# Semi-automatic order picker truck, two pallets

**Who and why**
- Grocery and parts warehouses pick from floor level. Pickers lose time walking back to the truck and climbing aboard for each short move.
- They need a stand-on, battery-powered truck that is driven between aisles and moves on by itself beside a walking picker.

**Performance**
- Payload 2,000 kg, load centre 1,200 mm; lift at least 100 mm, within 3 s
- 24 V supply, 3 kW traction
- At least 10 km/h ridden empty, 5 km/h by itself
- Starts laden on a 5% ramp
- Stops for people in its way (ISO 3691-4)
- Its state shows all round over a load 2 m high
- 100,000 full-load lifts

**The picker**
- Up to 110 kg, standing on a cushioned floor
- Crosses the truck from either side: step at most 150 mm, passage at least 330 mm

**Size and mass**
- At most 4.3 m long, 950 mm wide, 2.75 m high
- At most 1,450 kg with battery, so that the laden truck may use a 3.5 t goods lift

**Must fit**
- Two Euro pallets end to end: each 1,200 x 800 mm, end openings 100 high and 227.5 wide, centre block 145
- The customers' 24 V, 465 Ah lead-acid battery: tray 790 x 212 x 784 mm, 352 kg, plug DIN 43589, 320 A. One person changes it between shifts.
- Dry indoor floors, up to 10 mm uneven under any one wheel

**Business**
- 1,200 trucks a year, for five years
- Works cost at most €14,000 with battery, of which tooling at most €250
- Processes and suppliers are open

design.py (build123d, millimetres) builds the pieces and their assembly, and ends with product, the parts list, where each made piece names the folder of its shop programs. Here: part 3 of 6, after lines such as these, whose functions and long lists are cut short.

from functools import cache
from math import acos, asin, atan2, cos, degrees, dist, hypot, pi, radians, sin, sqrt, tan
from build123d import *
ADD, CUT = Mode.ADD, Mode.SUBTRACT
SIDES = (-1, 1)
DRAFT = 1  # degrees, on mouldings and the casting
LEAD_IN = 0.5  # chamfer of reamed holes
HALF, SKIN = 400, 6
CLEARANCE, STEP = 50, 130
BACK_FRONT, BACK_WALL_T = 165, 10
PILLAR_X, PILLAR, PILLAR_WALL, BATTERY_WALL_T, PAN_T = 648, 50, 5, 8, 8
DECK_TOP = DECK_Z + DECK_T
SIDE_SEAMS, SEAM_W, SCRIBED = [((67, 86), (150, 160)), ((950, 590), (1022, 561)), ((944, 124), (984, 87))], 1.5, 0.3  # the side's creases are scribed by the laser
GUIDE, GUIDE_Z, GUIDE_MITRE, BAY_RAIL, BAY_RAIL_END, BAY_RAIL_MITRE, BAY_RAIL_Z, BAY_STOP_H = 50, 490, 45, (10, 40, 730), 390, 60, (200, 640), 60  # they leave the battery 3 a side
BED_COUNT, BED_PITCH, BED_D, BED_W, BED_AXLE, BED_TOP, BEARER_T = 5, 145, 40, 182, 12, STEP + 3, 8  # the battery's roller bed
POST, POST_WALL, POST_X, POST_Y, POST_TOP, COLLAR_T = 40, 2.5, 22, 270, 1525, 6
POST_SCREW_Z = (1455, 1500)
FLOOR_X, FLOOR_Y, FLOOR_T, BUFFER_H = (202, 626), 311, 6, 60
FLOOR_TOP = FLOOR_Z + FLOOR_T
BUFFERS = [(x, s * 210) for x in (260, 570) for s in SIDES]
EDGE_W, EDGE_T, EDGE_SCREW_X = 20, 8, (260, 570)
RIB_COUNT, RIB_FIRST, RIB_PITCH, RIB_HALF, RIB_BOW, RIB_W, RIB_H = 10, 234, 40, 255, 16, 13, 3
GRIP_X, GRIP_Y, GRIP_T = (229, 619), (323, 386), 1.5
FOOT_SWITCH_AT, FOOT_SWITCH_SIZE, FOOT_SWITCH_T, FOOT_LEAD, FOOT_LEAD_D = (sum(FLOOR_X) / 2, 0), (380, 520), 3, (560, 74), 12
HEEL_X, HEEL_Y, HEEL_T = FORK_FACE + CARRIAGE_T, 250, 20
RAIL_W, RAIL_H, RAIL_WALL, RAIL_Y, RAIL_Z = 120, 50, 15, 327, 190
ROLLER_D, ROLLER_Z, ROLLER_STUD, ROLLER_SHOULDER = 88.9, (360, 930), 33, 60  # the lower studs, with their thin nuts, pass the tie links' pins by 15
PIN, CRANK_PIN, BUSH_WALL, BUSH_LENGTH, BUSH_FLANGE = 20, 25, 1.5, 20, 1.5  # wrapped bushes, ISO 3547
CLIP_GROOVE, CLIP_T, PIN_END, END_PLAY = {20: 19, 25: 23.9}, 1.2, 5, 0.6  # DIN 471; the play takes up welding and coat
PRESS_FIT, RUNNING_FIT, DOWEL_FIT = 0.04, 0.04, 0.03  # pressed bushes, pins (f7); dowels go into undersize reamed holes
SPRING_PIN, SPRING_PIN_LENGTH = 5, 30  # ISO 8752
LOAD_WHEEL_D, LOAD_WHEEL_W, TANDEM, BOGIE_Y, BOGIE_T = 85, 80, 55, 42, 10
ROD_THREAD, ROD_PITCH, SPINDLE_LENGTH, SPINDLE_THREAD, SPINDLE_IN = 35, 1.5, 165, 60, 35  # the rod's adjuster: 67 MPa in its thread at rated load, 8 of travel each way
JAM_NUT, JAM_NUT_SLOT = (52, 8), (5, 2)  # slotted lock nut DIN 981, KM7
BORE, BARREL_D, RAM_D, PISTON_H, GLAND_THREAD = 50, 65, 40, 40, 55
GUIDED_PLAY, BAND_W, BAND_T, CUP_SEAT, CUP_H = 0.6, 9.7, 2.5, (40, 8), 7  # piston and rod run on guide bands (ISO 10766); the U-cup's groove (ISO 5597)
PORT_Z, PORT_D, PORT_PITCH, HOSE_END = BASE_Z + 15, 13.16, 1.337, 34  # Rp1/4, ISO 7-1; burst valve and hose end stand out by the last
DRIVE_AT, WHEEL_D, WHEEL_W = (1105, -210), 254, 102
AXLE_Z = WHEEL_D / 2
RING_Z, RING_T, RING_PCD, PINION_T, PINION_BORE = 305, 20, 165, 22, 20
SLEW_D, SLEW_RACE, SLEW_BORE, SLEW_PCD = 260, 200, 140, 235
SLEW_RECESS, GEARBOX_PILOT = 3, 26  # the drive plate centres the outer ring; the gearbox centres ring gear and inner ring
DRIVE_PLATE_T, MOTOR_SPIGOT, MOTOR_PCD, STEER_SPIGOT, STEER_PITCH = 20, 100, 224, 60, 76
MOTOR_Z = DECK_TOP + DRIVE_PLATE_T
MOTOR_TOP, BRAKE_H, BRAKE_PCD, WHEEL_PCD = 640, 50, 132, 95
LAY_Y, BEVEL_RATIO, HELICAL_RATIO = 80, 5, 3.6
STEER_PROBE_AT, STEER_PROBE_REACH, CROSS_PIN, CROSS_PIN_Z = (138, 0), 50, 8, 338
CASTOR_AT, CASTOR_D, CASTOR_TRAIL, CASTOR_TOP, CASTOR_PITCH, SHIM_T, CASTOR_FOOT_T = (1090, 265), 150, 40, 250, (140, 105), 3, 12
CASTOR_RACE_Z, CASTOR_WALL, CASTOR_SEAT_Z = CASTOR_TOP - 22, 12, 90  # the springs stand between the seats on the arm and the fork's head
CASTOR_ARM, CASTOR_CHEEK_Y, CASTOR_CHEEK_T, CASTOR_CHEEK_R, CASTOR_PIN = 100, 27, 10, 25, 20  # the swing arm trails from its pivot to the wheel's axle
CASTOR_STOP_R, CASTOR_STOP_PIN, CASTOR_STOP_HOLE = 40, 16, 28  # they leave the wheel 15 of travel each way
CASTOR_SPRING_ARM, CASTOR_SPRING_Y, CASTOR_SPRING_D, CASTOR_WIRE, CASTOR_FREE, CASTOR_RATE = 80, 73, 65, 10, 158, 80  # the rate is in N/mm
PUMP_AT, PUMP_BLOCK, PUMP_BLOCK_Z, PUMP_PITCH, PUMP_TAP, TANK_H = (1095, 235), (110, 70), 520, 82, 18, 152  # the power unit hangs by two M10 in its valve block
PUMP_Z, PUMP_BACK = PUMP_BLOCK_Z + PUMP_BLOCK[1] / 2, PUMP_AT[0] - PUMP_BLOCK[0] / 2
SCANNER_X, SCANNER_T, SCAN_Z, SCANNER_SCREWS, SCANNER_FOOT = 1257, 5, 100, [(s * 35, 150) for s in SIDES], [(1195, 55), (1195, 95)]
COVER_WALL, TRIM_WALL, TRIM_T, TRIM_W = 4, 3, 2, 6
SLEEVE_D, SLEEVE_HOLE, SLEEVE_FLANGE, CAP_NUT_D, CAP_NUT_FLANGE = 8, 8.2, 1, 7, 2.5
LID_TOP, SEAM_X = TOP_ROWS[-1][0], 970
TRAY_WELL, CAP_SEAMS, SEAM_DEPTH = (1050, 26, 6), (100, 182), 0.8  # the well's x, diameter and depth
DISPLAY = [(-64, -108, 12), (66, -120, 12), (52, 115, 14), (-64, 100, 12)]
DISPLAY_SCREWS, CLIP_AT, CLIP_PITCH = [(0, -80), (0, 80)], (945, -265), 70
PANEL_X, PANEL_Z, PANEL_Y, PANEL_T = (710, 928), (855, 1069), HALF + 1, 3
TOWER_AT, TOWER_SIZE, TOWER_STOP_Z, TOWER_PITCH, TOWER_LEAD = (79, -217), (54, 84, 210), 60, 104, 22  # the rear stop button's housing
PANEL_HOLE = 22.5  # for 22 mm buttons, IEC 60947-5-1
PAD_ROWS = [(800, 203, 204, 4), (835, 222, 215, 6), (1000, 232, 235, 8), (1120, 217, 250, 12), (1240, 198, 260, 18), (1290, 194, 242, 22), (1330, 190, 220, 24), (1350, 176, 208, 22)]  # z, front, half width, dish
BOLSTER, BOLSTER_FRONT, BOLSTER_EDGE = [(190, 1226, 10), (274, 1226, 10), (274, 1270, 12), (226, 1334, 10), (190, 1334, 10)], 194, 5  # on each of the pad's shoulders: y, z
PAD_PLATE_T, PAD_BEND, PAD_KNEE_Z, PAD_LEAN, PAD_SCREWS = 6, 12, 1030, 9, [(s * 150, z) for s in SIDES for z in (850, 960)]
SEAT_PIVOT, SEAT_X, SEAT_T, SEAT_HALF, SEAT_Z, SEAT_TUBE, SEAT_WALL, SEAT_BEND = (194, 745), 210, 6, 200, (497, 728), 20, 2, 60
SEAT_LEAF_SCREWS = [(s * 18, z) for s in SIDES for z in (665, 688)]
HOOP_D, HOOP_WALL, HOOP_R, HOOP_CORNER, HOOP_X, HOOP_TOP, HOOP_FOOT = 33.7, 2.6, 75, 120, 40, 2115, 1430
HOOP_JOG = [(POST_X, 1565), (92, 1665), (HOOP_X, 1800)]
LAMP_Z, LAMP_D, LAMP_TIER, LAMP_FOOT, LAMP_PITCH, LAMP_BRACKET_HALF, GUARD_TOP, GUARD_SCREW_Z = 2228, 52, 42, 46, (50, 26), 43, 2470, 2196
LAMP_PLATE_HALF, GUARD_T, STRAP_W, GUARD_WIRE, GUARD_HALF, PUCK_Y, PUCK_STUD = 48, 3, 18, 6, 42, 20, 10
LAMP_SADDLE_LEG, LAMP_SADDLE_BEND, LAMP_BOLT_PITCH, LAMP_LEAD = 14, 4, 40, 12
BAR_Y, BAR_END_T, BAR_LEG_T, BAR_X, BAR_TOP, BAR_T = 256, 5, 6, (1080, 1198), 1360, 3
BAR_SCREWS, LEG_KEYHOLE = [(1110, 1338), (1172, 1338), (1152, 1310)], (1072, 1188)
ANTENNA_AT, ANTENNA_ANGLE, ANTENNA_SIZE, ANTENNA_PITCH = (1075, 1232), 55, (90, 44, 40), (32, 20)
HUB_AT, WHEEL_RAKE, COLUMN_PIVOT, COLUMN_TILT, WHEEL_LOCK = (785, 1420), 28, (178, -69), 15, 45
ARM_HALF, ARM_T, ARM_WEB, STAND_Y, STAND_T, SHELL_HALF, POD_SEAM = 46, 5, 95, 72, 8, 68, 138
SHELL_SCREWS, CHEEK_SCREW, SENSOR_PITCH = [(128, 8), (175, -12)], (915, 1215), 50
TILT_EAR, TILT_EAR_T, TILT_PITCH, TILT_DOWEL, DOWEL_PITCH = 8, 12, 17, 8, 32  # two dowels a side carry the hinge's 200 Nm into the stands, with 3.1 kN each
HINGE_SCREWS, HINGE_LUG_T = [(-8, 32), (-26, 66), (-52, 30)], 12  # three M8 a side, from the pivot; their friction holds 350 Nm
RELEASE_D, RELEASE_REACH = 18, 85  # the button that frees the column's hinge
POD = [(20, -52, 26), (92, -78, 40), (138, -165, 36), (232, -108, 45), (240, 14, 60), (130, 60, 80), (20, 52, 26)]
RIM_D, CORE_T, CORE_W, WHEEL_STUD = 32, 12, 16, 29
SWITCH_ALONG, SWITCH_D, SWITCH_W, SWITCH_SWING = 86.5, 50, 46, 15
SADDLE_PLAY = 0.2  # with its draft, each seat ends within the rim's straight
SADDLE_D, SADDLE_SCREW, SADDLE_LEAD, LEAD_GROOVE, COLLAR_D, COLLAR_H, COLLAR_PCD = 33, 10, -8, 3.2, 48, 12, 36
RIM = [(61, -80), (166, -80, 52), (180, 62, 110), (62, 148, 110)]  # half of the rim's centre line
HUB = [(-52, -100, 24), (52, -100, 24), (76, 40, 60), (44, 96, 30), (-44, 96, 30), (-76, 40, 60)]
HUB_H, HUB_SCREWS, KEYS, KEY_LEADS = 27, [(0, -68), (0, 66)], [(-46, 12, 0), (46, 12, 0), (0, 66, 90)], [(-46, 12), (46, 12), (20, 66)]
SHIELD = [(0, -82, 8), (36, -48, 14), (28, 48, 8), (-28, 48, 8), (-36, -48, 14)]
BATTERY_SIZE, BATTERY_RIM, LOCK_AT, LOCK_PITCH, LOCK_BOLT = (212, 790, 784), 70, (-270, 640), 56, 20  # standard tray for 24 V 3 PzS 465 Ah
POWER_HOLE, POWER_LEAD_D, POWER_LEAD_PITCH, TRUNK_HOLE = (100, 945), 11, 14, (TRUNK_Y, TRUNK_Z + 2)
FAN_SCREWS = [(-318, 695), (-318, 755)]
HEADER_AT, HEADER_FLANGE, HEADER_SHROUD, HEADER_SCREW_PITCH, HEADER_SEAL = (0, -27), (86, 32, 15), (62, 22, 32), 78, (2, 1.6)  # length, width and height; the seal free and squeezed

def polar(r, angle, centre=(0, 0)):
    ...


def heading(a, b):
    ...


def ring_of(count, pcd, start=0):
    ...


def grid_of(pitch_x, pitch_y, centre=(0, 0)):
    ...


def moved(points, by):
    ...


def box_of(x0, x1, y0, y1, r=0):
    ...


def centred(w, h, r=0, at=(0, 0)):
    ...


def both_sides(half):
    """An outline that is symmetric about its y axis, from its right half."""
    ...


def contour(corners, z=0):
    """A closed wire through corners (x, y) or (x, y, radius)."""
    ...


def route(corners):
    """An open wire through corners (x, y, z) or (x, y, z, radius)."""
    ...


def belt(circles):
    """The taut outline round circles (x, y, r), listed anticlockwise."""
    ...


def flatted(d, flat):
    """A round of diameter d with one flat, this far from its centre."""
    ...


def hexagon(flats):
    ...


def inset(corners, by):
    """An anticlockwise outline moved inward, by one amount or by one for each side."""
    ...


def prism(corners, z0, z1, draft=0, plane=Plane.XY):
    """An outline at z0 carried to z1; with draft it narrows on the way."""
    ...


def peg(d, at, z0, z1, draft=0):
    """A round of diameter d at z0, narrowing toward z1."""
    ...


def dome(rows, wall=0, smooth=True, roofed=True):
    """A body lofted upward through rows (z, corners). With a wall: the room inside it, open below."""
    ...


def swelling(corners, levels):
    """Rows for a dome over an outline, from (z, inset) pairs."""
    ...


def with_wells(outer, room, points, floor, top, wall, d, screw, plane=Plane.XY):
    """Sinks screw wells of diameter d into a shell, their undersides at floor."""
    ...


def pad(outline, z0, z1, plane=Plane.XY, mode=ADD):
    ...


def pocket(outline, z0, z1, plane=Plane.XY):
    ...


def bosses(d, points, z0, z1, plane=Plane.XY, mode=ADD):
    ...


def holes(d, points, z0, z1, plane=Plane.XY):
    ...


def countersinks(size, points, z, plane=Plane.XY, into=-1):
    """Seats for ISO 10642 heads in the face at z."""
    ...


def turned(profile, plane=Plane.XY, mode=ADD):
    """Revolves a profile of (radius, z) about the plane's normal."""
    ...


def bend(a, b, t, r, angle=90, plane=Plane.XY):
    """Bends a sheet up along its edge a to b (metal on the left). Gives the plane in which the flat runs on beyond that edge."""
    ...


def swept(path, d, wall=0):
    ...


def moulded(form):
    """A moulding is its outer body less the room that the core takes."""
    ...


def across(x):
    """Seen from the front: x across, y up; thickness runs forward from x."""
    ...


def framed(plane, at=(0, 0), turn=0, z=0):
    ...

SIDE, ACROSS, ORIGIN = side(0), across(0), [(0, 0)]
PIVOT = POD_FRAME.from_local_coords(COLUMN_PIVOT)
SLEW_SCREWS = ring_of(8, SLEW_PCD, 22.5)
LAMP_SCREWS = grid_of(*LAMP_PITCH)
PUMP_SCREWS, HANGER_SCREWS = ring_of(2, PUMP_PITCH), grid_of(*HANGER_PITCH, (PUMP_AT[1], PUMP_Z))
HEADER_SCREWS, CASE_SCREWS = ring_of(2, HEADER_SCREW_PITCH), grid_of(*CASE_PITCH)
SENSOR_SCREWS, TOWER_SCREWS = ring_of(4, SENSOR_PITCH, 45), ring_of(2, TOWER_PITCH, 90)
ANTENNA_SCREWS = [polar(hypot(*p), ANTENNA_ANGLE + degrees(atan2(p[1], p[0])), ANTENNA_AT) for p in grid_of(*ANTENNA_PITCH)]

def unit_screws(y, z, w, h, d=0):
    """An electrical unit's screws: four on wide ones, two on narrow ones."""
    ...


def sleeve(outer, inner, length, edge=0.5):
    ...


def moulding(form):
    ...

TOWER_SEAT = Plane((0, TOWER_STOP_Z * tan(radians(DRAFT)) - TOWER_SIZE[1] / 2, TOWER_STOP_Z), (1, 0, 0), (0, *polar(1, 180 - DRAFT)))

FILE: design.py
@cache
def stop_housing_form():
    """A tower for the rear stop button, with a pocket on top."""
    w, length, high = TOWER_SIZE
    lean, dip = (high - 8) * tan(radians(DRAFT)), centred(28, 28, 5, (0, -12))
    rows = swelling(centred(w, length, 8), [(0, 0), (high - 8, lean), (high, lean + 4)])
    outer = dome(rows, smooth=False).fuse(prism(centred(24, TOWER_PITCH + 18, 8), 0, TRIM_WALL, DRAFT)).cut(prism(dip, high + 1, high - 12, 3))
    room = dome(rows, TRIM_WALL, smooth=False).cut(prism(inset(dip, -TRIM_WALL), high + 1, high - 12 - TRIM_WALL, 3))
    return outer, room.fuse(*(peg(5.5, p, -1, TRIM_WALL + 1) for p in TOWER_SCREWS))


def make_stop_housing():
    with BuildPart() as part:
        moulded(stop_housing_form())
        holes(PANEL_HOLE, ORIGIN, -8, 1, TOWER_SEAT)
    return part.part


def make_battery_panel():
    """A door to the battery's plug and filler caps, hung by its top edge; a finger lifts it by the gap behind it. Open, it stands 150 over the battery's way."""
    with BuildPart() as part:
        pad(box_of(*PANEL_X, *PANEL_Z, 4), 0, PANEL_T)
    return part.part


# ======== Platform, pad and seat

def make_floor_plate():
    with BuildPart() as part:
        pad(box_of(*FLOOR_X, -FLOOR_Y, FLOOR_Y, 6), 0, FLOOR_T)
        holes(9, BUFFERS, 0, FLOOR_T)
        countersinks(8, BUFFERS, FLOOR_T)
        holes(5.5, [(x, s * (FLOOR_Y - EDGE_W / 2)) for x in EDGE_SCREW_X for s in SIDES], 0, FLOOR_T)
        holes(FOOT_LEAD_D + 2, [FOOT_LEAD], 0, FLOOR_T)
    return part.part


@cache
def mat_form():
    top = STEP - FLOOR_TOP
    with BuildPart() as mat:
        pad(box_of(*FLOOR_X, EDGE_W - FLOOR_Y, FLOOR_Y - EDGE_W, 6), 0, top)
        with BuildSketch(Plane.XY.offset(top)):
            with Locations(*[(RIB_FIRST + k * RIB_PITCH, 0) for k in range(RIB_COUNT)]):
                SlotArc(Edge.make_three_point_arc((0, -RIB_HALF), (RIB_BOW, 0), (0, RIB_HALF)), RIB_W)
        extrude(amount=RIB_H)
    return mat.part, prism(inset(centred(*FOOT_SWITCH_SIZE, 10, FOOT_SWITCH_AT), -1), -1, FOOT_SWITCH_T, 3)  # a pocket for the foot switch


def make_mat():
    return moulding(mat_form)


def make_mat_edge():
    with BuildPart() as part:
        pad(box_of(*FLOOR_X, -EDGE_W / 2, EDGE_W / 2), 0, EDGE_T)
        holes(5, [(x, 0) for x in EDGE_SCREW_X], 0, EDGE_T)
    return part.part


GRIP_STRIP = centred(GRIP_X[1] - GRIP_X[0], GRIP_Y[1] - GRIP_Y[0], 8)


def make_grip_strip():
    with BuildPart() as part:
        pad(GRIP_STRIP, 0, GRIP_T)
    return part.part


def make_pad_plate():
    t = PAD_PLATE_T
    with BuildPart() as part:
        pad([(-185, 820, 20), (185, 820, 20), (185, PAD_KNEE_Z), (-185, PAD_KNEE_Z)], 0, t)
        pad([(-185, PAD_KNEE_Z), (185, PAD_KNEE_Z), (185, 1325, 20), (-185, 1325, 20)], 0, t, bend((185, PAD_KNEE_Z), (-185, PAD_KNEE_Z), t, PAD_BEND, -PAD_LEAN))
        holes(6, PAD_SCREWS, 0, t)
    return part.part


@cache
def back_pad_form():
    rear, back, r = 100, BACK_FRONT + PAD_PLATE_T, PAD_PLATE_T + PAD_BEND
    rows = [(z, [(rear, -half - 4, 0), (front, -half, 30), (front - dish, 0, 900), (front, half, 30), (rear, half + 4, 0)]) for z, front, half, dish in PAD_ROWS]
    outer = dome(rows) & prism(box_of(-400, 400, PAD_ROWS[0][0] + 3, PAD_ROWS[-1][0] - 3), rear + 5, 260, 1.5, ACROSS)
    for s in SIDES:
        bolster = prism([(s * y, *rest) for y, *rest in BOLSTER[::s]], rear + 5, BOLSTER_FRONT, 1.5, ACROSS)
        outer = outer.fuse(bolster.fillet(BOLSTER_EDGE, bolster.faces().sort_by(Axis.X)[-1].edges()))
    knee = (back, PAD_KNEE_Z + r * tan(radians(PAD_LEAN / 2)))
    return outer, prism([(rear - 10, 780), (back, 780), (*knee, r), polar(350, 90 + PAD_LEAN, knee), (rear - 10, 1380)], -400, 400, plane=SIDE)


def make_back_pad():
    return moulding(back_pad_form)


SEAT_LOOP = [(-SEAT_HALF, SEAT_Z[1], 0), (-SEAT_HALF, SEAT_Z[0], 0, SEAT_BEND), (SEAT_HALF, SEAT_Z[0], 0, SEAT_BEND), (SEAT_HALF, SEAT_Z[1], 0)]


def make_seat_frame():
    with BuildPart() as part:
        swept(route(SEAT_LOOP), SEAT_TUBE, SEAT_WALL)
    return part.part


def make_seat_pan():
    with BuildPart() as part:
        pad(both_sides([(SEAT_HALF + 4, SEAT_Z[0] + 60, 10), (SEAT_HALF + 4, SEAT_Z[1], 10)]), 0, SEAT_T)
        holes(6, SEAT_LEAF_SCREWS, 0, SEAT_T)
    return part.part


@cache
def seat_cushion_form():
    half = SEAT_HALF - SEAT_TUBE / 2 - 4
    return dome(swelling(box_of(-half, half, SEAT_Z[0] + 58, SEAT_Z[1] - 6, 30), [(0, 0), (14, 1), (22, 6), (26, 18)])), None


def make_seat_cushion():
    return moulding(seat_cushion_form)


# ======== Hoop, lamp guard and accessory bar

HOOP_LEG = [(POST_X, -POST_Y, HOOP_FOOT), *((x, -POST_Y, z, HOOP_R) for x, z in HOOP_JOG), (HOOP_X, -POST_Y, HOOP_TOP, HOOP_CORNER)]
HOOP_PATH = HOOP_LEG + [(x, -y, *rest) for x, y, *rest in reversed(HOOP_LEG)]
STRAP_LEG = [(0, -LAMP_BRACKET_HALF - GUARD_T / 2, GUARD_SCREW_Z - LAMP_Z - 12), (0, -LAMP_BRACKET_HALF - GUARD_T / 2, GUARD_TOP - LAMP_Z - GUARD_T / 2, 6)]
STRAP_PATH = STRAP_LEG + [(x, -y, *rest) for x, y, *rest in reversed(STRAP_LEG)]
GUARD_PATH = [(-GUARD_HALF, 0, 0), *((s * GUARD_HALF, 0, GUARD_TOP - LAMP_Z - GUARD_T - GUARD_WIRE / 2, 12) for s in SIDES), (GUARD_HALF, 0, 0)]
LAMP_BOLTS = [(s * LAMP_BOLT_PITCH / 2, HOOP_TOP) for s in SIDES]


def make_hoop():
    with BuildPart() as part:
        swept(route(HOOP_PATH), HOOP_D, HOOP_WALL)
        holes(9, [(POST_X, z) for z in POST_SCREW_Z], -HALF, HALF, SIDE)
        holes(6.6, LAMP_BOLTS, HOOP_X - HOOP_D, HOOP_X + HOOP_D, ACROSS)
        holes(LAMP_LEAD, [(HOOP_X, 0)], HOOP_TOP, HOOP_TOP + HOOP_D)  # for the lamp's lead
    return part.part


def make_hoop_collar():
    with BuildPart() as part:
        pad(centred(POST + 8, POST + 8, 5), 0, COLLAR_T)
        holes(HOOP_D + 0.3, ORIGIN, 0, COLLAR_T)
    return part.part


def make_lamp_plate():
    with BuildPart() as part:
        pad(centred(2 * LAMP_PLATE_HALF, 2 * LAMP_BRACKET_HALF, 2), 0, GUARD_T)
        holes(5.5, LAMP_SCREWS, 0, GUARD_T)
        holes(14, ORIGIN, 0, GUARD_T)
    return part.part


def make_lamp_cheek():
    """Its notch straddles the hoop, and is welded to the saddle's end."""
    top = LAMP_Z - GUARD_T - HOOP_TOP
    with BuildPart() as part:
        pad(both_sides([(26, 0, 3), (LAMP_PLATE_HALF - 2, top - 40, 10), (LAMP_PLATE_HALF - 2, top)]), 0, GUARD_T)
        holes(HOOP_D + 0.3, ORIGIN, 0, GUARD_T)
        holes(5.5, [(0, GUARD_SCREW_Z - HOOP_TOP)], 0, GUARD_T)
    return part.part


def make_lamp_saddle():
    """A channel lying on its back; it straddles the hoop, and two bolts pass through both."""
    t, half, web, axis = GUARD_T, LAMP_BRACKET_HALF - GUARD_T, HOOP_D / 2 - LAMP_SADDLE_BEND, GUARD_T + HOOP_D / 2
    with BuildPart() as part:
        pad(centred(2 * web, 2 * half), 0, t)
        for s in SIDES:
            edge = s * (2 * web + LAMP_SADDLE_LEG)
            pad([(s * web, -half), (s * web, half), (edge, half, 6), (edge, -half, 6)], 0, t, bend(*[(s * web, -half), (s * web, half)][::s], t, LAMP_SADDLE_BEND))
        holes(6.6, [(y, axis) for y, z in LAMP_BOLTS], -HOOP_D, HOOP_D, ACROSS)
        holes(LAMP_LEAD, ORIGIN, 0, t)  # for the lamp's lead
    return part.part


def make_guard_strap():
    path = route(STRAP_PATH)
    with BuildPart() as part:
        sweep(Pos(path @ 0) * Face(contour(centred(STRAP_W, GUARD_T))), path)
        holes(5.5, [(0, GUARD_SCREW_Z - LAMP_Z)], -50, 50, SIDE)
        holes(5.5, [(0, PUCK_Y)], 0, GUARD_TOP)
    return part.part


def make_guard_wire():
    with BuildPart() as part:
        swept(route(GUARD_PATH), GUARD_WIRE)
    return part.part


def make_accessory_bar():
    """A perforated tray lying on its back."""
    t, r, middle = BAR_T, 4, sum(BAR_X) / 2
    w, h = (BAR_X[1] - BAR_X[0]) / 2 - t - r, BAR_Y - t - r
    with BuildPart() as part:
        pad(centred(2 * w, 2 * h), 0, t)
        for s in SIDES:
            pad([(s * w, 6 - h), (s * w, h - 6), (s * (w + 24), h - 6, 4), (s * (w + 24), 6 - h, 4)], 0, t, bend(*[(s * w, 6 - h), (s * w, h - 6)][::s], t, r))
            pad([(6 - w, s * h), (w - 6, s * h), (w - 6, s * (h + 26), 4), (10, s * (h + 56), 6), (-26, s * (h + 56), 6), (6 - w, s * (h + 26), 4)], 0, t, bend(*[(6 - w, s * h), (w - 6, s * h)][::-s], t, r))
            pocket([(-41, s * (h - 5), 2), (-41, s * (h - 29), 20), (1, s * (h - 29), 20), (1, s * (h - 5), 2)], 0, t)
            for x in (-30, 32):
                pocket(centred(8, 26, 3.9, (x, s * 45)), 0, t)
        holes(9, [(x, s * y) for x in (-30, 32) for y in (125, 190) for s in SIDES], 0, t)
        holes(5.5, [(x, s * y) for x, y in ((-12, 45), (-12, 125), (14, 45), (14, 125), (14, 205), (-36, 88), (-36, 158)) for s in SIDES], 0, t)
        holes(5.5, [(middle - x, BAR_TOP - z) for x, z in BAR_SCREWS], -BAR_Y, BAR_Y, SIDE)
    return part.part


def make_bar_end():
    with BuildPart() as part:
        pad([(BAR_X[0], BAR_TOP, 4), (BAR_X[0], 1336, 4), (1106, 1304, 6), (1040, 1212, 8), (1085, 1182, 8), (1125, 1218, 20), (BAR_X[1] + 2, 1346, 6), (BAR_X[1] + 2, BAR_TOP, 4)], 0, BAR_END_T)
        holes(5.5, BAR_SCREWS + ANTENNA_SCREWS, 0, BAR_END_T)
    return part.part


def trim_frame(corners):
    with BuildPart() as part:
        pad(corners, 0, TRIM_T)
        pocket(inset(corners, TRIM_W), 0, TRIM_T)
    return part.part


def make_display_trim():
    return trim_frame(DISPLAY)


# ======== Steering column and hand wheel

def make_column_arm():
    """A U whose web carries the steering sensor; x runs across the truck."""
    t, r, half = ARM_T, 6, 38
    web, start, end, (x, y), slot = ARM_HALF - r, ARM_WEB + ARM_T + r, COLUMN_PIVOT[0] + 9, COLUMN_PIVOT, 10.5
    flange = [(start, half), (start, -half), (150, -100, 15), (end, -98, 6), (end, y - slot), (x - slot, y - slot, 10), (x - slot, y + slot, 10), (end, y + slot), (end, 10, 10), (150, half, 15)]
    with BuildPart() as part:
        pad(box_of(-web, web, -half, half), 0, t)
        for s in SIDES:
            pad([(s * (web + c[0] - start), *c[1:]) for c in flange], 0, t, bend(*[(s * web, -half), (s * web, half)][::s], t, r))
        holes(6.6, SENSOR_SCREWS, 0, t)
        holes(20, ORIGIN, 0, t)
        holes(9, [(y, x - ARM_WEB) for x, y in moved(HINGE_SCREWS, COLUMN_PIVOT)], -60, 60, ACROSS)
        holes(3, [(y, x - ARM_WEB) for x, y in SHELL_SCREWS], -60, 60, ACROSS)
    return part.part


RELEASE = Plane((0, 0, 0), (0, 0, 1), (*polar(1, 180 + WHEEL_RAKE), 0)).location


@cache
def column_shell_form():
    rows = swelling(POD, [(0, 0), (40, 1.5), (56, 6), (64, 13), (SHELL_HALF, 22)])
    outer, room = with_wells(dome(rows), dome(rows, TRIM_WALL), SHELL_SCREWS, ARM_HALF + ARM_T, SHELL_HALF + 5, 2.5, 12, 3.4)
    shaft, way = Solid.make_cylinder(12, 30, across(10)), Solid.make_cylinder(16, 50, Plane((138, -120, 0), z_dir=(0, -1, 0)))
    release = Pos(*COLUMN_PIVOT) * RELEASE * peg(RELEASE_D + 2, (0, 0), 50, RELEASE_REACH + 10)
    seam = prism(box_of(POD_SEAM, POD_SEAM + SEAM_W, -125, 100), -1, SHELL_HALF + 1) - dome(rows, SEAM_DEPTH)
    return outer - seam, room.fuse(shaft, way, release, peg(DOWEL_PITCH + 2 * (TILT_EAR + 4), COLUMN_PIVOT, 50, SHELL_HALF + 2, DRAFT))


def far_form(form):
    return [mirror(body, Plane.YZ, Mode.PRIVATE) for body in form]


@cache
def far_column_shell_form():
    return far_form(column_shell_form())


def make_near_column_shell():
    return moulding(column_shell_form)


def make_far_column_shell():
    return moulding(far_column_shell_form)


@cache
def column_cheek_form():
    outline = [(812, LID_TOP + 1, 8), (SEAM_X - 6, LID_TOP + 1, 14), (SEAM_X - 8, 1262, 24), (PIVOT.X + 2, 1318, 24)]
    rows = swelling(outline, [(0, 0), (18, 1), (25, 3), (29, 7)])
    outer, room = with_wells(dome(rows), dome(rows, 2.5), [CHEEK_SCREW], STAND_T, 35, 2.5, 12, 5.5)
    return outer, room.fuse(prism(centred(76, 40, 3, (PIVOT.X - 2, LID_TOP)), -1, STAND_T + 2, DRAFT))


@cache
def far_column_cheek_form():
    return far_form(column_cheek_form())


def make_near_column_cheek():
    return moulding(column_cheek_form)


def make_far_column_cheek():
    return moulding(far_column_cheek_form)


RIM_LINE = both_sides(RIM)
SWITCH_AT = polar(SWITCH_ALONG, heading(RIM[2], RIM[3]), RIM[2])
SWITCH_FRAMES = [framed(Plane.XY, (s * SWITCH_AT[0], SWITCH_AT[1]), 90 + s * (heading(RIM[2], RIM[3]) - 90)) for s in SIDES]  # x runs along the rim, away from the hub's spoke
COLLAR_LEADS = [polar(COLLAR_PCD / 2, heading((0, 0), at)) for at in KEY_LEADS]
LEAD_Z = LEAD_GROOVE - RIM_D / 2 - 0.6


def lead_line(s):
    """The way of a travel switch's lead along the back of the rim."""
    return [(s * x, y, LEAD_Z, *r) for x, y, *r in [(RIM[0][0] - 12, RIM[0][1]), *RIM[1:3], polar(SADDLE_LEAD, heading(RIM[2], RIM[3]), SWITCH_AT)]]


def make_wheel_core():
    line = RIM_LINE[1:-1]
    with BuildPart() as part:
        pad(inset(line, -CORE_W / 2), 0, CORE_T)
        pocket(inset(line, CORE_W / 2), 0, CORE_T)
        pad(HUB, 0, CORE_T)
        pocket(flatted(16.2, 6.1), 0, CORE_T)
        holes(4.5, HUB_SCREWS + COLLAR_LEADS, 0, CORE_T)
        for frame in SWITCH_FRAMES:
            holes(5.5, [(SADDLE_SCREW, 0), (SADDLE_LEAD, 0)], 0, CORE_T, frame)
    return part.part


@cache
def saddle_seats():
    """Where the foam leaves the core bare for the travel switches."""
    return [prism(centred(SWITCH_W + SADDLE_PLAY, RIM_D + 8), -CORE_T / 2, RIM_D, -DRAFT, frame) for frame in SWITCH_FRAMES]


@cache
def wheel_rim_form():
    with BuildPart() as rim:
        swept(route([(x, y, 0, *r) for x, y, *r in RIM_LINE]), RIM_D)
        add(saddle_seats(), mode=CUT)
        for s, frame in zip(SIDES, SWITCH_FRAMES):  # a groove holds each lead, out of the fingers' way
            extrude(Pos(0, 0, LEAD_GROOVE / 2) * Face(route(lead_line(s)).offset_2d(LEAD_GROOVE / 2)), RIM_D / 2, dir=(0, 0, -1), mode=CUT)
            add(prism(centred(SWITCH_W - 4, 12, 5), -CORE_T / 2, -RIM_D / 2 - 1, -DRAFT, frame), mode=CUT)
    return rim.part, Pos(0, 0, -CORE_T / 2) * make_wheel_core()


def make_wheel_rim():
    return moulding(wheel_rim_form)


@cache
def hub_cover_form():
    rows = swelling(HUB, [(0, 0), (14, 1), (22, 4), (HUB_H, 11)])
    room = dome(rows, 2.5).cut(*(peg(9, p, HUB_H - 2, 0, DRAFT) for p in HUB_SCREWS))
    return dome(rows), room.fuse(*(peg(3.5, p, -1, HUB_H - 2.5, 0.6) for p in HUB_SCREWS), *(peg(5, p, HUB_H - 8, HUB_H + 1, DRAFT) for p in KEY_LEADS))


def make_hub_cover():
    return moulding(hub_cover_form)


def make_hub_trim():
    return trim_frame(SHIELD)


# ======== Standard parts

KEY = {3: 2, 4: 2.5, 5: 3, 6: 4, 8: 5, 10: 6, 12: 8}
HEADS = {"ISO4762": {3: (5.5, 3), 4: (7, 4), 5: (8.5, 5), 6: (10, 6), 8: (13, 8), 10: (16, 10), 12: (18, 12)}, "ISO7380": {3: (5.7, 1.65), 4: (7.6, 2.2), 5: (9.5, 2.75), 6: (10.5, 3.3), 8: (14, 4.4), 10: (17.5, 5.5)}}
NUTS = {5: (8, 4.7, 6.2), 6: (10, 5.2, 7), 8: (13, 6.8, 9.2), 12: (18, 10.8, 14.4), 20: (30, 10, 10)}  # across flats, height, height with a nylon insert; M20 is a thin nut
WELD_NUTS = {8: (14, 6.5), 12: (19, 10)}  # DIN 929


@cache
def make_standard(name):
    """A screw, nut or dowel by its standard's name."""
    kind, size = name.split()
    d, length = [float(v) for v in (size.lstrip("M") + "x0").split("x")[:2]]
    r = d / 2
    with BuildPart() as part:
        if kind in ("ISO4035", "ISO7040"):
            flats, high, top = NUTS[d]
            pad(hexagon(flats), 0, high)
            if kind == "ISO7040":
                turned([(0, high), (0.47 * flats, high), (0.47 * flats, (high + top) / 2), (0.4 * flats, top), (0, top)])
            holes(d, ORIGIN, 0, top)
        elif kind == "ISO2338":
            turned([(0, 0), (0.8 * r, 0), (r, 0.1 * d), (r, length - 0.1 * d), (0.8 * r, length), (0, length)])
        elif kind == "TAPPING":
            turned([(0, -length), (0.2 * r, -length), (r, 0.8 * d - length), (r, 0), (0.95 * d, 0), (0.95 * d, 0.45 * d), (0.62 * d, 0.83 * d), (0, 0.83 * d)])
            for turn in (0, 90):
                pocket(centred(0.9 * d, 0.2 * d), 0.4 * d, d, framed(Plane.XY, turn=turn))
        else:
            head, high = HEADS[kind][d] if kind in HEADS else (2.24 * d, 0)
            crown = {"ISO4762": [(r, 0), (head / 2, 0), (head / 2, 0.9 * high), (head / 2 - 0.1 * high, high)],
                     "ISO7380": [(r, 0), (head / 2, 0), (head / 2, 0.15 * high), (0.38 * head, 0.7 * high), (0.22 * head, high)],
                     "ISO10642": [(r, -0.62 * d), (head / 2, 0)]}[kind]
            turned([(0, -length), (r - 0.6, -length), (r, 0.6 - length), *crown, (0, high)])
            pocket(hexagon(KEY[d] * (1.2 if kind == "ISO4762" else 1)), high - 0.4 * d, high)
    return part.part


def flanged_bush(bore, outer, length, flange, flange_t):
    """Its flange stands on z = 0."""
    with BuildPart() as part:
        turned([(bore / 2, -length), (outer / 2, -length), (outer / 2, 0), (flange / 2, 0), (flange / 2, flange_t), (bore / 2, flange_t)])
    return part.part


def make_bush(size=PIN):
    return flanged_bush(size + 0.02, size + 2 * BUSH_WALL + PRESS_FIT, BUSH_LENGTH, size + 10, BUSH_FLANGE)


def split_ring(outer, inner, low, high, slit):
    with BuildPart() as part:
        bosses(outer, ORIGIN, low, high)
        holes(inner, ORIGIN, low, high)
        pocket(box_of(-outer, 0, -slit / 2, slit / 2), low, high)
    return part.part


def make_spring_pin():
    return split_ring(SPRING_PIN + PRESS_FIT, SPRING_PIN - 2, -SPRING_PIN_LENGTH / 2, SPRING_PIN_LENGTH / 2, 0.3)


def make_guide_band(inner):
    return split_ring(inner + 2 * BAND_T - 0.04, inner, 0.1, BAND_W - 0.1, 2)


def make_u_cup():
    """Its lips point down, toward the oil, and press 0.4 on bore and groove."""
    inner, outer = CUP_SEAT[0] / 2, BORE / 2
    with BuildPart() as part:
        turned([(inner - 0.4, 0), (inner + 1.3, 0), ((inner + outer) / 2, 3.5), (outer - 1.3, 0), (outer + 0.4, 0), (outer - 0.1, 3.5), (outer - 0.1, CUP_H), (inner, CUP_H), (inner, 3.5)])
    return part.part


def make_weld_nut(d):
    flats, high = WELD_NUTS[d]
    with BuildPart() as part:
        pad(hexagon(flats), 0, high)
        holes(d, ORIGIN, 0, high)
    return part.part


def make_cover_sleeve():
    return flanged_bush(6.4, SLEEVE_D, TRIM_WALL, 14, SLEEVE_FLANGE)


def make_cap_nut():
    return flanged_bush(5, CAP_NUT_D + 0.06, TRIM_WALL, 12, CAP_NUT_FLANGE)


def make_tube_plug():
    r = SEAT_TUBE / 2 - SEAT_WALL + 0.1  # over its ribs
    with BuildPart() as part:
        turned([(0, -10), (r - 1, -10), (r, -8), (r, 0), (SEAT_TUBE / 2, 0), (SEAT_TUBE / 2, 2.5, 2), (0, 2.5)])
    return part.part


def make_circlip(size):
    with BuildPart() as part:
        bosses(1.21 * size, ORIGIN, 0, CLIP_T)
        holes(CLIP_GROOVE[size], ORIGIN, 0, CLIP_T)
        pocket(box_of(-size, 0, -0.3, 0.3), 0, CLIP_T)
    return part.part


def make_grommet(w, h, r, t, leads=()):
    """It lines an opening in a wall under z = 0, with a flange above and a barb below. With leads it is closed, and grips each of them gas-tight."""
    opening = centred(w, h, r)
    with BuildPart() as part:
        pad(opening, -t, 0)
        pad(inset(opening, -3), 0, 1.5)
        pad(inset(opening, -0.7), -t - 1.5, -t)
        if leads:
            holes(POWER_LEAD_D, leads, -t - 1.5, 1.5)
        else:
            pocket(inset(opening, 1.5), -t - 1.5, 1.5)
    return part.part


def make_jam_nut():
    (d, high), (wide, deep) = JAM_NUT, JAM_NUT_SLOT
    with BuildPart() as part:
        add(sleeve(d, ROD_THREAD, high, 0))
        with Locations(Pos(0, 0, high / 2)), PolarLocations(d / 2, 4):
            Box(2 * deep, wide, high, mode=CUT)
    return part.part


def make_guide_roller():
    """A combined roller: it runs on the rail's flanges, and its face roller on the web."""
    face = RAIL_Y - RAIL_WALL - HEEL_Y - HEEL_T - 0.2
    with BuildPart() as part:
        turned([(0, -ROLLER_STUD), (10, -ROLLER_STUD), (10, 0), (ROLLER_SHOULDER / 2, 0), (ROLLER_SHOULDER / 2, 4), (ROLLER_D / 2, 4, 2), (ROLLER_D / 2, face - 2, 2), (22, face - 2), (22, face), (0, face)])
    return part.part


def make_load_wheel():
    r, w, seat = LOAD_WHEEL_D / 2, LOAD_WHEEL_W / 2, 46.985 / 2  # M7, for 6204 bearings
    with BuildPart() as part:
        turned([(seat, -w), (r, -w, 3), (r, w, 3), (seat, w), (seat, w - 14), (20.5, w - 14), (20.5, 14 - w), (seat, 14 - w)])
    return part.part


def make_buffer():
    high = BUFFER_H
    with BuildPart() as part:
        turned([(0, 0), (25, 0), (25, 4), (21, high / 2, 60), (25, high - 4), (25, high), (0, high)])
        holes(8, ORIGIN, 0, 14)
        holes(8, ORIGIN, high - 14, high)
    return part.part

# ======== Bought drive parts

AXLE = Plane((0, 0, AXLE_Z), (1, 0, 0), (0, 1, 0))
LAY = framed(Plane.XY, (0, LAY_Y))


def make_gearbox_housing():
    pilot, top = SLEW_BORE / 2 - 0.02, RING_Z + GEARBOX_PILOT
    with BuildPart() as part:
        pad(belt([(0, 0, 95), (0, LAY_Y, 70)]), 260, 297)
        turned([(0, 297), (95, 297), (95, RING_Z), (pilot, RING_Z), (pilot, top - 1), (pilot - 1, top), (0, top)])
        pad(belt([(0, AXLE_Z, 80), (0, 235, 48)]), -130, -56, SIDE)
        bosses(110, ORIGIN, 6.2, 56, AXLE)
        turned([(0, 0), (22.55, 0), (22.55, 62), (75, 62), (75, 112), (22.55, 112), (22.55, 124), (0, 124)], AXLE, CUT)
        turned([(0, 195), (15.05, 195), (15.05, 266.8), (65, 266.8), (65, 287.2), (15.05, 287.2), (15.05, 294), (0, 294)], LAY, CUT)
        turned([(0, 262), (10.05, 262), (10.05, 266.8), (22, 266.8), (22, 293.2), (20.05, 293.2), (20.05, top), (0, top)], mode=CUT)
        holes(8, ring_of(8, RING_PCD), RING_Z - 16, RING_Z)
    return part.part


def make_gearbox_output():
    """Wheel flange, axle and crown wheel."""
    with BuildPart() as part:
        turned([(0, -22), (30, -22), (30, -10), (65, -10), (65, 6), (22.5, 6), (22.5, 92), (45, 92), (45, 89.3), (70, 94.3), (70, 106), (30, 106), (30, 111.8), (22.5, 111.8), (22.5, 123), (0, 123)])
        holes(12, ring_of(5, WHEEL_PCD), -10, 6)
    return part.part


def make_gearbox_layshaft():
    """Bevel pinion and helical wheel."""
    with BuildPart() as part:
        turned([(0, 172), (9, 172), (14, 197), (14, 203), (15, 203), (15, 267), (62.5, 267), (62.5, 287), (15, 287), (15, 293), (0, 293)])
    return part.part


def make_gearbox_input():
    """The motor's shaft enters it by a crowned spline (DIN 5480), drawn as a flat."""
    with BuildPart() as part:
        turned([(0, 263), (10, 263), (10, 267), (17.3, 267), (17.3, 288), (21.5, 288), (21.5, 293), (20, 293), (20, 340), (0, 340)])
        pocket(flatted(22, 9), 298, 340)
    return part.part


def make_drive_tyre():
    w = WHEEL_W / 2
    with BuildPart() as part:
        turned([(102, -w), (AXLE_Z, 3 - w, 8), (AXLE_Z, w - 3, 8), (102, w)])
    return part.part


def make_drive_rim():
    w = WHEEL_W / 2
    with BuildPart() as part:
        turned([(30.02, -22), (94, -22, 8), (94, -w), (102, -w), (102, w), (94, w), (94, -10, 8), (30.02, -10)])
        holes(13.5, ring_of(5, WHEEL_PCD), -22, -10)
    return part.part


def ball_track(r, gap):
    return [(r + gap, 335 - gap), (r + 6 + gap, 341), (r + gap, 347 + gap)]


def make_slew_inner_ring():
    low, top, r = RING_Z + RING_T, DECK_TOP - 4, SLEW_RACE / 2
    with BuildPart() as part:
        turned([(SLEW_BORE / 2, low), (r, low), *ball_track(r, 0), (r, top), (SLEW_BORE / 2, top)])
        holes(9, ring_of(8, RING_PCD), low, top)
        holes(15, ring_of(8, RING_PCD), top - 9, top)
    return part.part


def make_slew_outer_ring():
    low, top, r, rim = RING_Z + RING_T + 4, DECK_TOP + SLEW_RECESS, SLEW_RACE / 2, SLEW_D / 2 - 0.02
    with BuildPart() as part:
        turned([(rim, low), (rim, top - LEAD_IN), (rim - LEAD_IN, top), (r + 0.05, top), *ball_track(r, 0.05)[::-1], (r + 0.05, low)])
        holes(8, SLEW_SCREWS, top - 22, top)
    return part.part


MOTOR_STUDS = [(110, y) for y in (-36, -12, 12, 36)]  # U, V, W and the plug of the speed and temperature sensors


def make_motor_stator():
    z, top = MOTOR_Z, MOTOR_TOP
    with BuildPart() as part:
        turned([(15.03, z - 10), (MOTOR_SPIGOT / 2 - 0.02, z - 10), (MOTOR_SPIGOT / 2 - 0.02, z), (95, z), (95, z + 35), (88, z + 35), (88, top - 50), (95, top - 50), (95, top, 8), (15.03, top),
                (15.03, 600), (50.5, 600), (50.5, 410), (15.03, 410)])
        with Locations(Pos(0, 0, top - 26)), PolarLocations(95, 24):
            Box(16, 10, 28, mode=CUT)
        for angle in (45, 135):
            pad(belt([(*polar(s * MOTOR_PCD / 2, angle), 14) for s in SIDES]), z, z + 14)
        holes(30.06, ORIGIN, z, z + 14)
        holes(11, ring_of(4, MOTOR_PCD, 45), z, z + 14)
        holes(6, ring_of(3, BRAKE_PCD), top - 14, top)
        pad(box_of(70, 122, -50, 50, 5), 540, 578)
        bosses(13, MOTOR_STUDS, 578, 590)
    return part.part


def make_motor_rotor():
    with BuildPart() as part:
        turned([(0, 340), (15, 340), (15, 410.2), (20, 410.2), (20, 420), (50, 420), (50, 590), (20, 590), (20, 599.8), (15, 599.8), (15, MOTOR_TOP + 10), (0, MOTOR_TOP + 10)])
        pad(flatted(22, 9), 300, 340)
        pad(flatted(20, 8), MOTOR_TOP + 10, MOTOR_TOP + 26)
    return part.part


def make_brake_magnet():
    top = MOTOR_TOP + BRAKE_H
    with BuildPart() as part:
        turned([(18, MOTOR_TOP), (76, MOTOR_TOP), (76, top, 3), (24, top), (24, MOTOR_TOP + 24.2), (56, MOTOR_TOP + 24.2), (56, MOTOR_TOP + 9.8), (18, MOTOR_TOP + 9.8)])
        holes(6.6, ring_of(3, BRAKE_PCD), MOTOR_TOP, top)
        bosses(12, [polar(48, 60)], top, top + 8)
    return part.part


def make_brake_disc():
    with BuildPart() as part:
        bosses(110, ORIGIN, MOTOR_TOP + 10, MOTOR_TOP + 24)
        pocket(flatted(20, 8), MOTOR_TOP, MOTOR_TOP + 30)
    return part.part


def make_steering_motor():
    z = MOTOR_Z
    with BuildPart() as part:
        turned([(10.03, z - 8), (STEER_SPIGOT / 2 - 0.02, z - 8), (STEER_SPIGOT / 2 - 0.02, z), (40, z), (40, 470), (46, 474), (46, 500), (44, 500), (44, 596), (46, 596), (46, 630, 6), (0, 630),
                (0, 420.2), (30.1, 420.2), (30.1, 399.8), (10.03, 399.8)])
        pad(centred(STEER_PITCH + 18, STEER_PITCH + 18, 12), z, z + 10)
        holes(20.06, ORIGIN, z, z + 10)
        holes(9, grid_of(STEER_PITCH, STEER_PITCH), z, z + 10)
        with Locations(Pos(0, 0, 612)), PolarLocations(46, 12):
            Box(8, 12, 12, mode=CUT)
        bosses(14, [(0, s * 18) for s in SIDES], 630, 640)
    return part.part


def make_steering_output():
    with BuildPart() as part:
        turned([(0, RING_Z + 1), (9.99, RING_Z + 1), (9.99, 400), (30, 400), (30, 420), (0, 420)])
        holes(CROSS_PIN, [(0, CROSS_PIN_Z)], -12, 12, SIDE)
    return part.part


CASTOR_HEAD_Z = CASTOR_RACE_Z - CASTOR_WALL
CASTOR_PIVOT = (CASTOR_ARM - CASTOR_TRAIL, CASTOR_D / 2)
CASTOR_STOP = polar(CASTOR_STOP_R, 90, CASTOR_PIVOT)
CASTOR_SWING = 2 * degrees(asin((CASTOR_STOP_HOLE - CASTOR_STOP_PIN) / 4 / CASTOR_STOP_R))
CASTOR_SPRINGS = [(CASTOR_PIVOT[0] - CASTOR_SPRING_ARM, s * CASTOR_SPRING_Y) for s in SIDES]
CASTOR_SPRING_BORE = CASTOR_SPRING_D - 2 * CASTOR_WIRE


def make_castor_plate():
    race = CASTOR_RACE_Z
    with BuildPart() as part:
        pad(centred(CASTOR_PITCH[0] + 30, CASTOR_PITCH[1] + 30, 12), CASTOR_TOP - 8, CASTOR_TOP)
        bosses(95, ORIGIN, race, CASTOR_TOP - 8)
        turned([(0, race), (15.05, race), (15.05, race + 7.9), (25, race + 7.9), (25, race + 14.1), (0, race + 14.1)], mode=CUT)
        holes(11, grid_of(*CASTOR_PITCH), CASTOR_TOP - 8, CASTOR_TOP)
    return part.part


def make_castor_fork():
    """Its head seats the springs; its legs, ahead of the wheel, carry the arm's pivot and the stop pin."""
    (x, z), head, race, half = CASTOR_PIVOT, CASTOR_HEAD_Z, CASTOR_RACE_Z, CASTOR_CHEEK_Y - 0.2
    top = race - 0.1
    with BuildPart() as part:
        pad([(x - 20, z - 20, 19), (x + 20, z - 20, 19), (x + 20, top, 30), (0, top), (0, head), (x - 20, head - 40, 30)], -half, half, SIDE)
        pocket(centred(60, 2 * (half - CASTOR_WALL), 0, (x, 0)), 0, head - 40)
        turned([(0, head), (47, head), (47, top), (15, top), (15, race + 8), (24, race + 8), (24, race + 14), (0, race + 14)])
        pad(belt([(*p, CASTOR_SPRING_D / 2) for p in CASTOR_SPRINGS]), head, top)
        bosses(CASTOR_SPRING_BORE - 3, CASTOR_SPRINGS, head - 8, head)
        bosses(CASTOR_STOP_PIN, [CASTOR_STOP], -CASTOR_CHEEK_Y - CASTOR_CHEEK_T, CASTOR_CHEEK_Y + CASTOR_CHEEK_T, SIDE)
        holes(CASTOR_PIN + 0.06, [CASTOR_PIVOT], -half, half, SIDE)
    return part.part


def make_castor_arm():
    """Two cheeks on pivot and axle. Each has a shelf, in which a spring's seat stands on an M16 stem with a lock nut, to set the preload."""
    axle, seat, outer, low = (-CASTOR_TRAIL, CASTOR_D / 2), CASTOR_SEAT_Z, CASTOR_CHEEK_Y + CASTOR_CHEEK_T, CASTOR_D / 2 - CASTOR_CHEEK_R
    shelf = low + CASTOR_WALL
    with BuildPart() as part:
        for s, (x, y) in zip(SIDES, CASTOR_SPRINGS):
            pad(belt([(*p, CASTOR_CHEEK_R) for p in (axle, CASTOR_PIVOT, CASTOR_STOP)]), -s * CASTOR_CHEEK_Y, -s * outer, SIDE)
            pad([(axle[0], s * outer), (x + 50, s * outer), (x + 20, y + s * 20, 20), (axle[0], y + s * 20, 20)], low, shelf)
            bosses(16, [(x, y)], low - 5, seat)  # seats and nuts are drawn as one with the arm, and the pivot's friction discs are left out
            for z in (shelf, seat - 14):
                pad(moved(hexagon(24), (x, y)), z, z + 8)
        bosses(CASTOR_SPRING_D, CASTOR_SPRINGS, seat - 6, seat)
        bosses(CASTOR_SPRING_BORE - 3, CASTOR_SPRINGS, seat, seat + 8)
        bosses(CASTOR_PIN, [axle, CASTOR_PIVOT], -outer, outer, SIDE)
        holes(CASTOR_STOP_HOLE, [CASTOR_STOP], -outer, outer, SIDE)
    return part.part


def make_castor_spring():
    """Its ends are closed and ground."""
    return sleeve(CASTOR_SPRING_D, CASTOR_SPRING_BORE, CASTOR_HEAD_Z - CASTOR_SEAT_Z, 0)


def make_castor_wheel():
    with BuildPart() as part:
        turned([(10.03, -26.8), (20, -26.8), (20, -12), (58, -12), (58, -25), (CASTOR_D / 2, -25, 6), (CASTOR_D / 2, 25, 6), (58, 25), (58, 12), (20, 12), (20, 26.8), (10.03, 26.8)])
    return part.part


def make_oil_tank():
    """It hangs under the valve block, clear of the deck."""
    low = PUMP_BLOCK_Z - TANK_H
    with BuildPart() as part:
        turned([(0, low), (72, low, 10), (72, PUMP_BLOCK_Z, 10), (0, PUMP_BLOCK_Z)])
        bosses(30, [(0, PUMP_BLOCK_Z - 30)], 60, 88, ACROSS)  # filler cap
    return part.part


def make_valve_block():
    w, high = PUMP_BLOCK
    with BuildPart() as part:
        pad(centred(w, w, 8), PUMP_BLOCK_Z, PUMP_BLOCK_Z + high)
        holes(10, moved(PUMP_SCREWS, (0, PUMP_Z)), -w / 2, PUMP_TAP - w / 2, ACROSS)
        pad(hexagon(19), 55, 75, framed(SIDE, (-30, PUMP_Z)))  # pressure port
        bosses(36, [(22, PUMP_Z)], 55, 105, SIDE)  # lowering valve's coil
        pad(hexagon(22), 55, 72, framed(ACROSS, (0, PUMP_Z)))  # relief valve
        bosses(20, [(30, PUMP_Z)], 55, 92, ACROSS)  # pressure sensor
    return part.part


def make_pump_motor():
    with BuildPart() as part:
        turned([(0, PUMP_BLOCK_Z + PUMP_BLOCK[1]), (57, PUMP_BLOCK_Z + PUMP_BLOCK[1]), (57, 740), (60, 740), (60, 770, 10), (0, 770)])
        bosses(12, [(20, s * 20) for s in SIDES], 770, 782)
    return part.part


def make_breather():
    with BuildPart() as part:
        bosses(5, ORIGIN, -5, 0)
        pad(hexagon(8), 0, 5)
        holes(2.5, ORIGIN, -5, 5)
    return part.part


def make_hose_fitting():
    """A hose-burst valve with the hose's end on it; its poppet is left out."""
    with BuildPart() as part:
        bosses(PORT_D, ORIGIN, -11, 0)
        pad(hexagon(19), 0, HOSE_END - 16)
        bosses(16, ORIGIN, HOSE_END - 16, HOSE_END)
        holes(7, ORIGIN, -11, HOSE_END)
    return part.part


# ======== Bought electrics

CELL_PITCH = 65
TERMINALS, TERMINAL_TOP = [(-60, s * 5.5 * CELL_PITCH) for s in SIDES], BATTERY_SIZE[2] - 30


def make_battery():
    """Twelve cells in a plain standard tray. Behind the doors each end has an eye to pull it by."""
    w, length, high = BATTERY_SIZE
    cells, lids = [(0, (k - 5.5) * CELL_PITCH) for k in range(12)], high - BATTERY_RIM + 10
    with BuildPart() as part:
        pad([(-w / 2, 0, 10), (w / 2, 0, 10), (w / 2, high), (-w / 2, high)], -length / 2, length / 2, SIDE)
        pocket(centred(w - 12, length - 10), high - BATTERY_RIM, high)
        holes(30, [(0, high - 28)], -length / 2, length / 2, SIDE)
        with Locations(*[(x, y, lids - 5) for x, y in cells]):
            Box(198, CELL_PITCH - 2, 10)
        bosses(26, cells, lids, lids + 16)
        with Locations(*[((-1) ** k * 60, y + CELL_PITCH / 2, lids + 5) for k, (x, y) in enumerate(cells[:-1])]):
            Box(20, 84, 10)
        bosses(20, TERMINALS, lids, TERMINAL_TOP)
    return part.part


def make_battery_roller():
    return sleeve(BED_D, BED_AXLE + 0.06, BED_W - 1, 2)


def make_roller_axle():
    with BuildPart() as part:
        bosses(BED_AXLE, ORIGIN, -BED_W / 2 - BEARER_T, BED_W / 2 + BEARER_T)
    return part.part


def make_battery_lock():
    """Its bolt passes through the gate's tongue, and ends short of the battery. A quarter turn of its knob holds it back while the gate is out."""
    reach, r = BATTERY_WALL_T + GUIDE - 0.5, LOCK_BOLT / 2
    with BuildPart() as part:
        pad(centred(38, LOCK_PITCH + 18, 10), 0, 4)
        turned([(0, -reach), (r - 1, -reach), (r, 1 - reach), (r, 0), (15, 0), (15, 27), (17, 29), (17, 42, 4), (0, 42)])
        pad(box_of(-30, -10, -8, 8, 2), 4, 18)  # its switch
        holes(6.6, ring_of(2, LOCK_PITCH, 90), 0, 4)
    return part.part


def make_key_switch():
    with BuildPart() as part:
        turned([(0, -36), (10, -36), (10, -16), (11, -16), (11, 0), (14.5, 0), (13, 14), (0, 14)])
        pad([(-4, 14), (4, 14), (11, 22, 4), (11, 40, 6), (-11, 40, 6), (-11, 22, 4)], -1.5, 1.5, SIDE)
    return part.part


def socket_row(w, count, up=0):
    return [((k - (count - 1) / 2) * min(30, (w - 20) / count), up) for k in range(count)]


def make_unit(w, h, depth, sockets, round_body=False):
    """A cased electrical unit on its mounting flange, with its terminals and sockets in front."""
    with BuildPart() as part:
        pad(centred(w, h, 5), 0, 4)
        if round_body:
            bosses(w - 4, ORIGIN, 4, depth)
        else:
            pad(centred(w - 4, h - 32, 6), 4, depth)
        fillet(part.faces().sort_by(Axis.Z)[-1].edges(), 3)
        bosses(14, sockets, depth, depth + 8)
        holes(5.5, unit_screws(0, 0, w, h), 0, 4)
    return part.part


def make_board_header():
    """It stands on the board, and two screws draw its flange up to the cover. Its 35 pins and its latch are left out."""
    (length, width, high), (*shroud, top) = HEADER_FLANGE, HEADER_SHROUD
    with BuildPart() as part:
        pad(centred(*shroud, 4), 0, top)
        pad(centred(length, width, 6), high - 7, high - HEADER_SEAL[1])
        bosses(7, HEADER_SCREWS, high - 7, high)
        holes(3, HEADER_SCREWS, high - 7, high)
    return part.part


def make_header_seal():
    shroud = centred(*HEADER_SHROUD[:2], 4)
    with BuildPart() as part:
        pad(inset(shroud, -4), 0, HEADER_SEAL[0])
        pocket(shroud, 0, HEADER_SEAL[0])
    return part.part


def make_fan():
    """92 mm, on a foot, between two finger guards; it blows along y."""
    z = sum(p[1] for p in FAN_SCREWS) / 2
    with BuildPart() as part:
        pad(centred(92, 92, 6, (50, z)), 363, 388, SIDE)
        holes(86, [(50, z)], 363, 388, SIDE)
        bosses(36, [(50, z)], 363, 388, SIDE)
        with Locations(framed(SIDE, (50, z), z=375)), PolarLocations(31, 7):
            Box(28, 20, 2, rotation=(30, 0, 0))
        for face in (363, 386):
            for r in (26, 35):
                turned(box_of(r - 1, r + 1, face, face + 2), framed(SIDE, (50, z)))
            for bar in ((88, 2), (2, 88)):
                pad(centred(*bar, 0, (50, z)), face, face + 2, SIDE)
        pad(box_of(-388, -308, z - 40, z + 40), 0, 4, ACROSS)
        holes(5.5, FAN_SCREWS, 0, 4, ACROSS)
    return part.part


def make_scanner():
    """It hangs from its back face, its window below."""
    with BuildPart() as part:
        pad(box_of(0, 112, -53, 53, 10), SCAN_Z + 22, SCAN_Z + 72)
        turned([(0, SCAN_Z - 16), (34, SCAN_Z - 16), (46, SCAN_Z + 22), (0, SCAN_Z + 22)], framed(Plane.XY, (60, 0)))
        holes(6, SCANNER_SCREWS, 0, 10, ACROSS)
        bosses(14, [(30, 0)], SCAN_Z + 72, SCAN_Z + 84)
    return part.part


def make_probe(reach, tail=20):
    """A probe, M12 x 1; its lock nut stands on z = 0."""
    with BuildPart() as part:
        bosses(12, ORIGIN, -reach, tail)
        pad(hexagon(17), 0, 4)
    return part.part


def make_foot_switch():
    """It lies on the floor plate under the mat, and its lead goes down through the plate. Weight closes it, and a broken lead reads as nobody aboard."""
    with BuildPart() as part:
        pad(centred(*FOOT_SWITCH_SIZE, 10, FOOT_SWITCH_AT), 0, FOOT_SWITCH_T)
        bosses(FOOT_LEAD_D, [FOOT_LEAD], -FLOOR_T - 2, 0)
    return part.part


def make_antenna():
    w, h, depth = ANTENNA_SIZE
    with BuildPart() as part:
        pad(centred(w, h, 5), 0, depth)
        chamfer(part.faces().sort_by(Axis.Z)[-1].edges(), 3)
        holes(5, grid_of(*ANTENNA_PITCH), 0, 12)
    return part.part


def make_antenna_puck():
    with BuildPart() as part:
        turned([(0, -PUCK_STUD), (2.5, -PUCK_STUD), (2.5, 0), (13, 0), (13, 14, 4), (0, 14)])
    return part.part


def make_display():
    with BuildPart() as part:
        pad(DISPLAY, 0, 9)
        pocket(centred(54, 68, 3, (-4, 28)), 8, 9)
        pad(centred(88, 52, 6, (8, -58)), 9, 10.5)
        pocket(centred(82, 46, 4, (8, -58)), 9, 10.5)
        pocket(centred(70, 38, 3, (6, -58)), 8, 9)
        bosses(9, [(-46, y) for y in (0, 19, 38, 57)], 9, 10.5)
        bosses(20, ORIGIN, -18, 0)
        holes(4, DISPLAY_SCREWS, 0, 7)
    return part.part
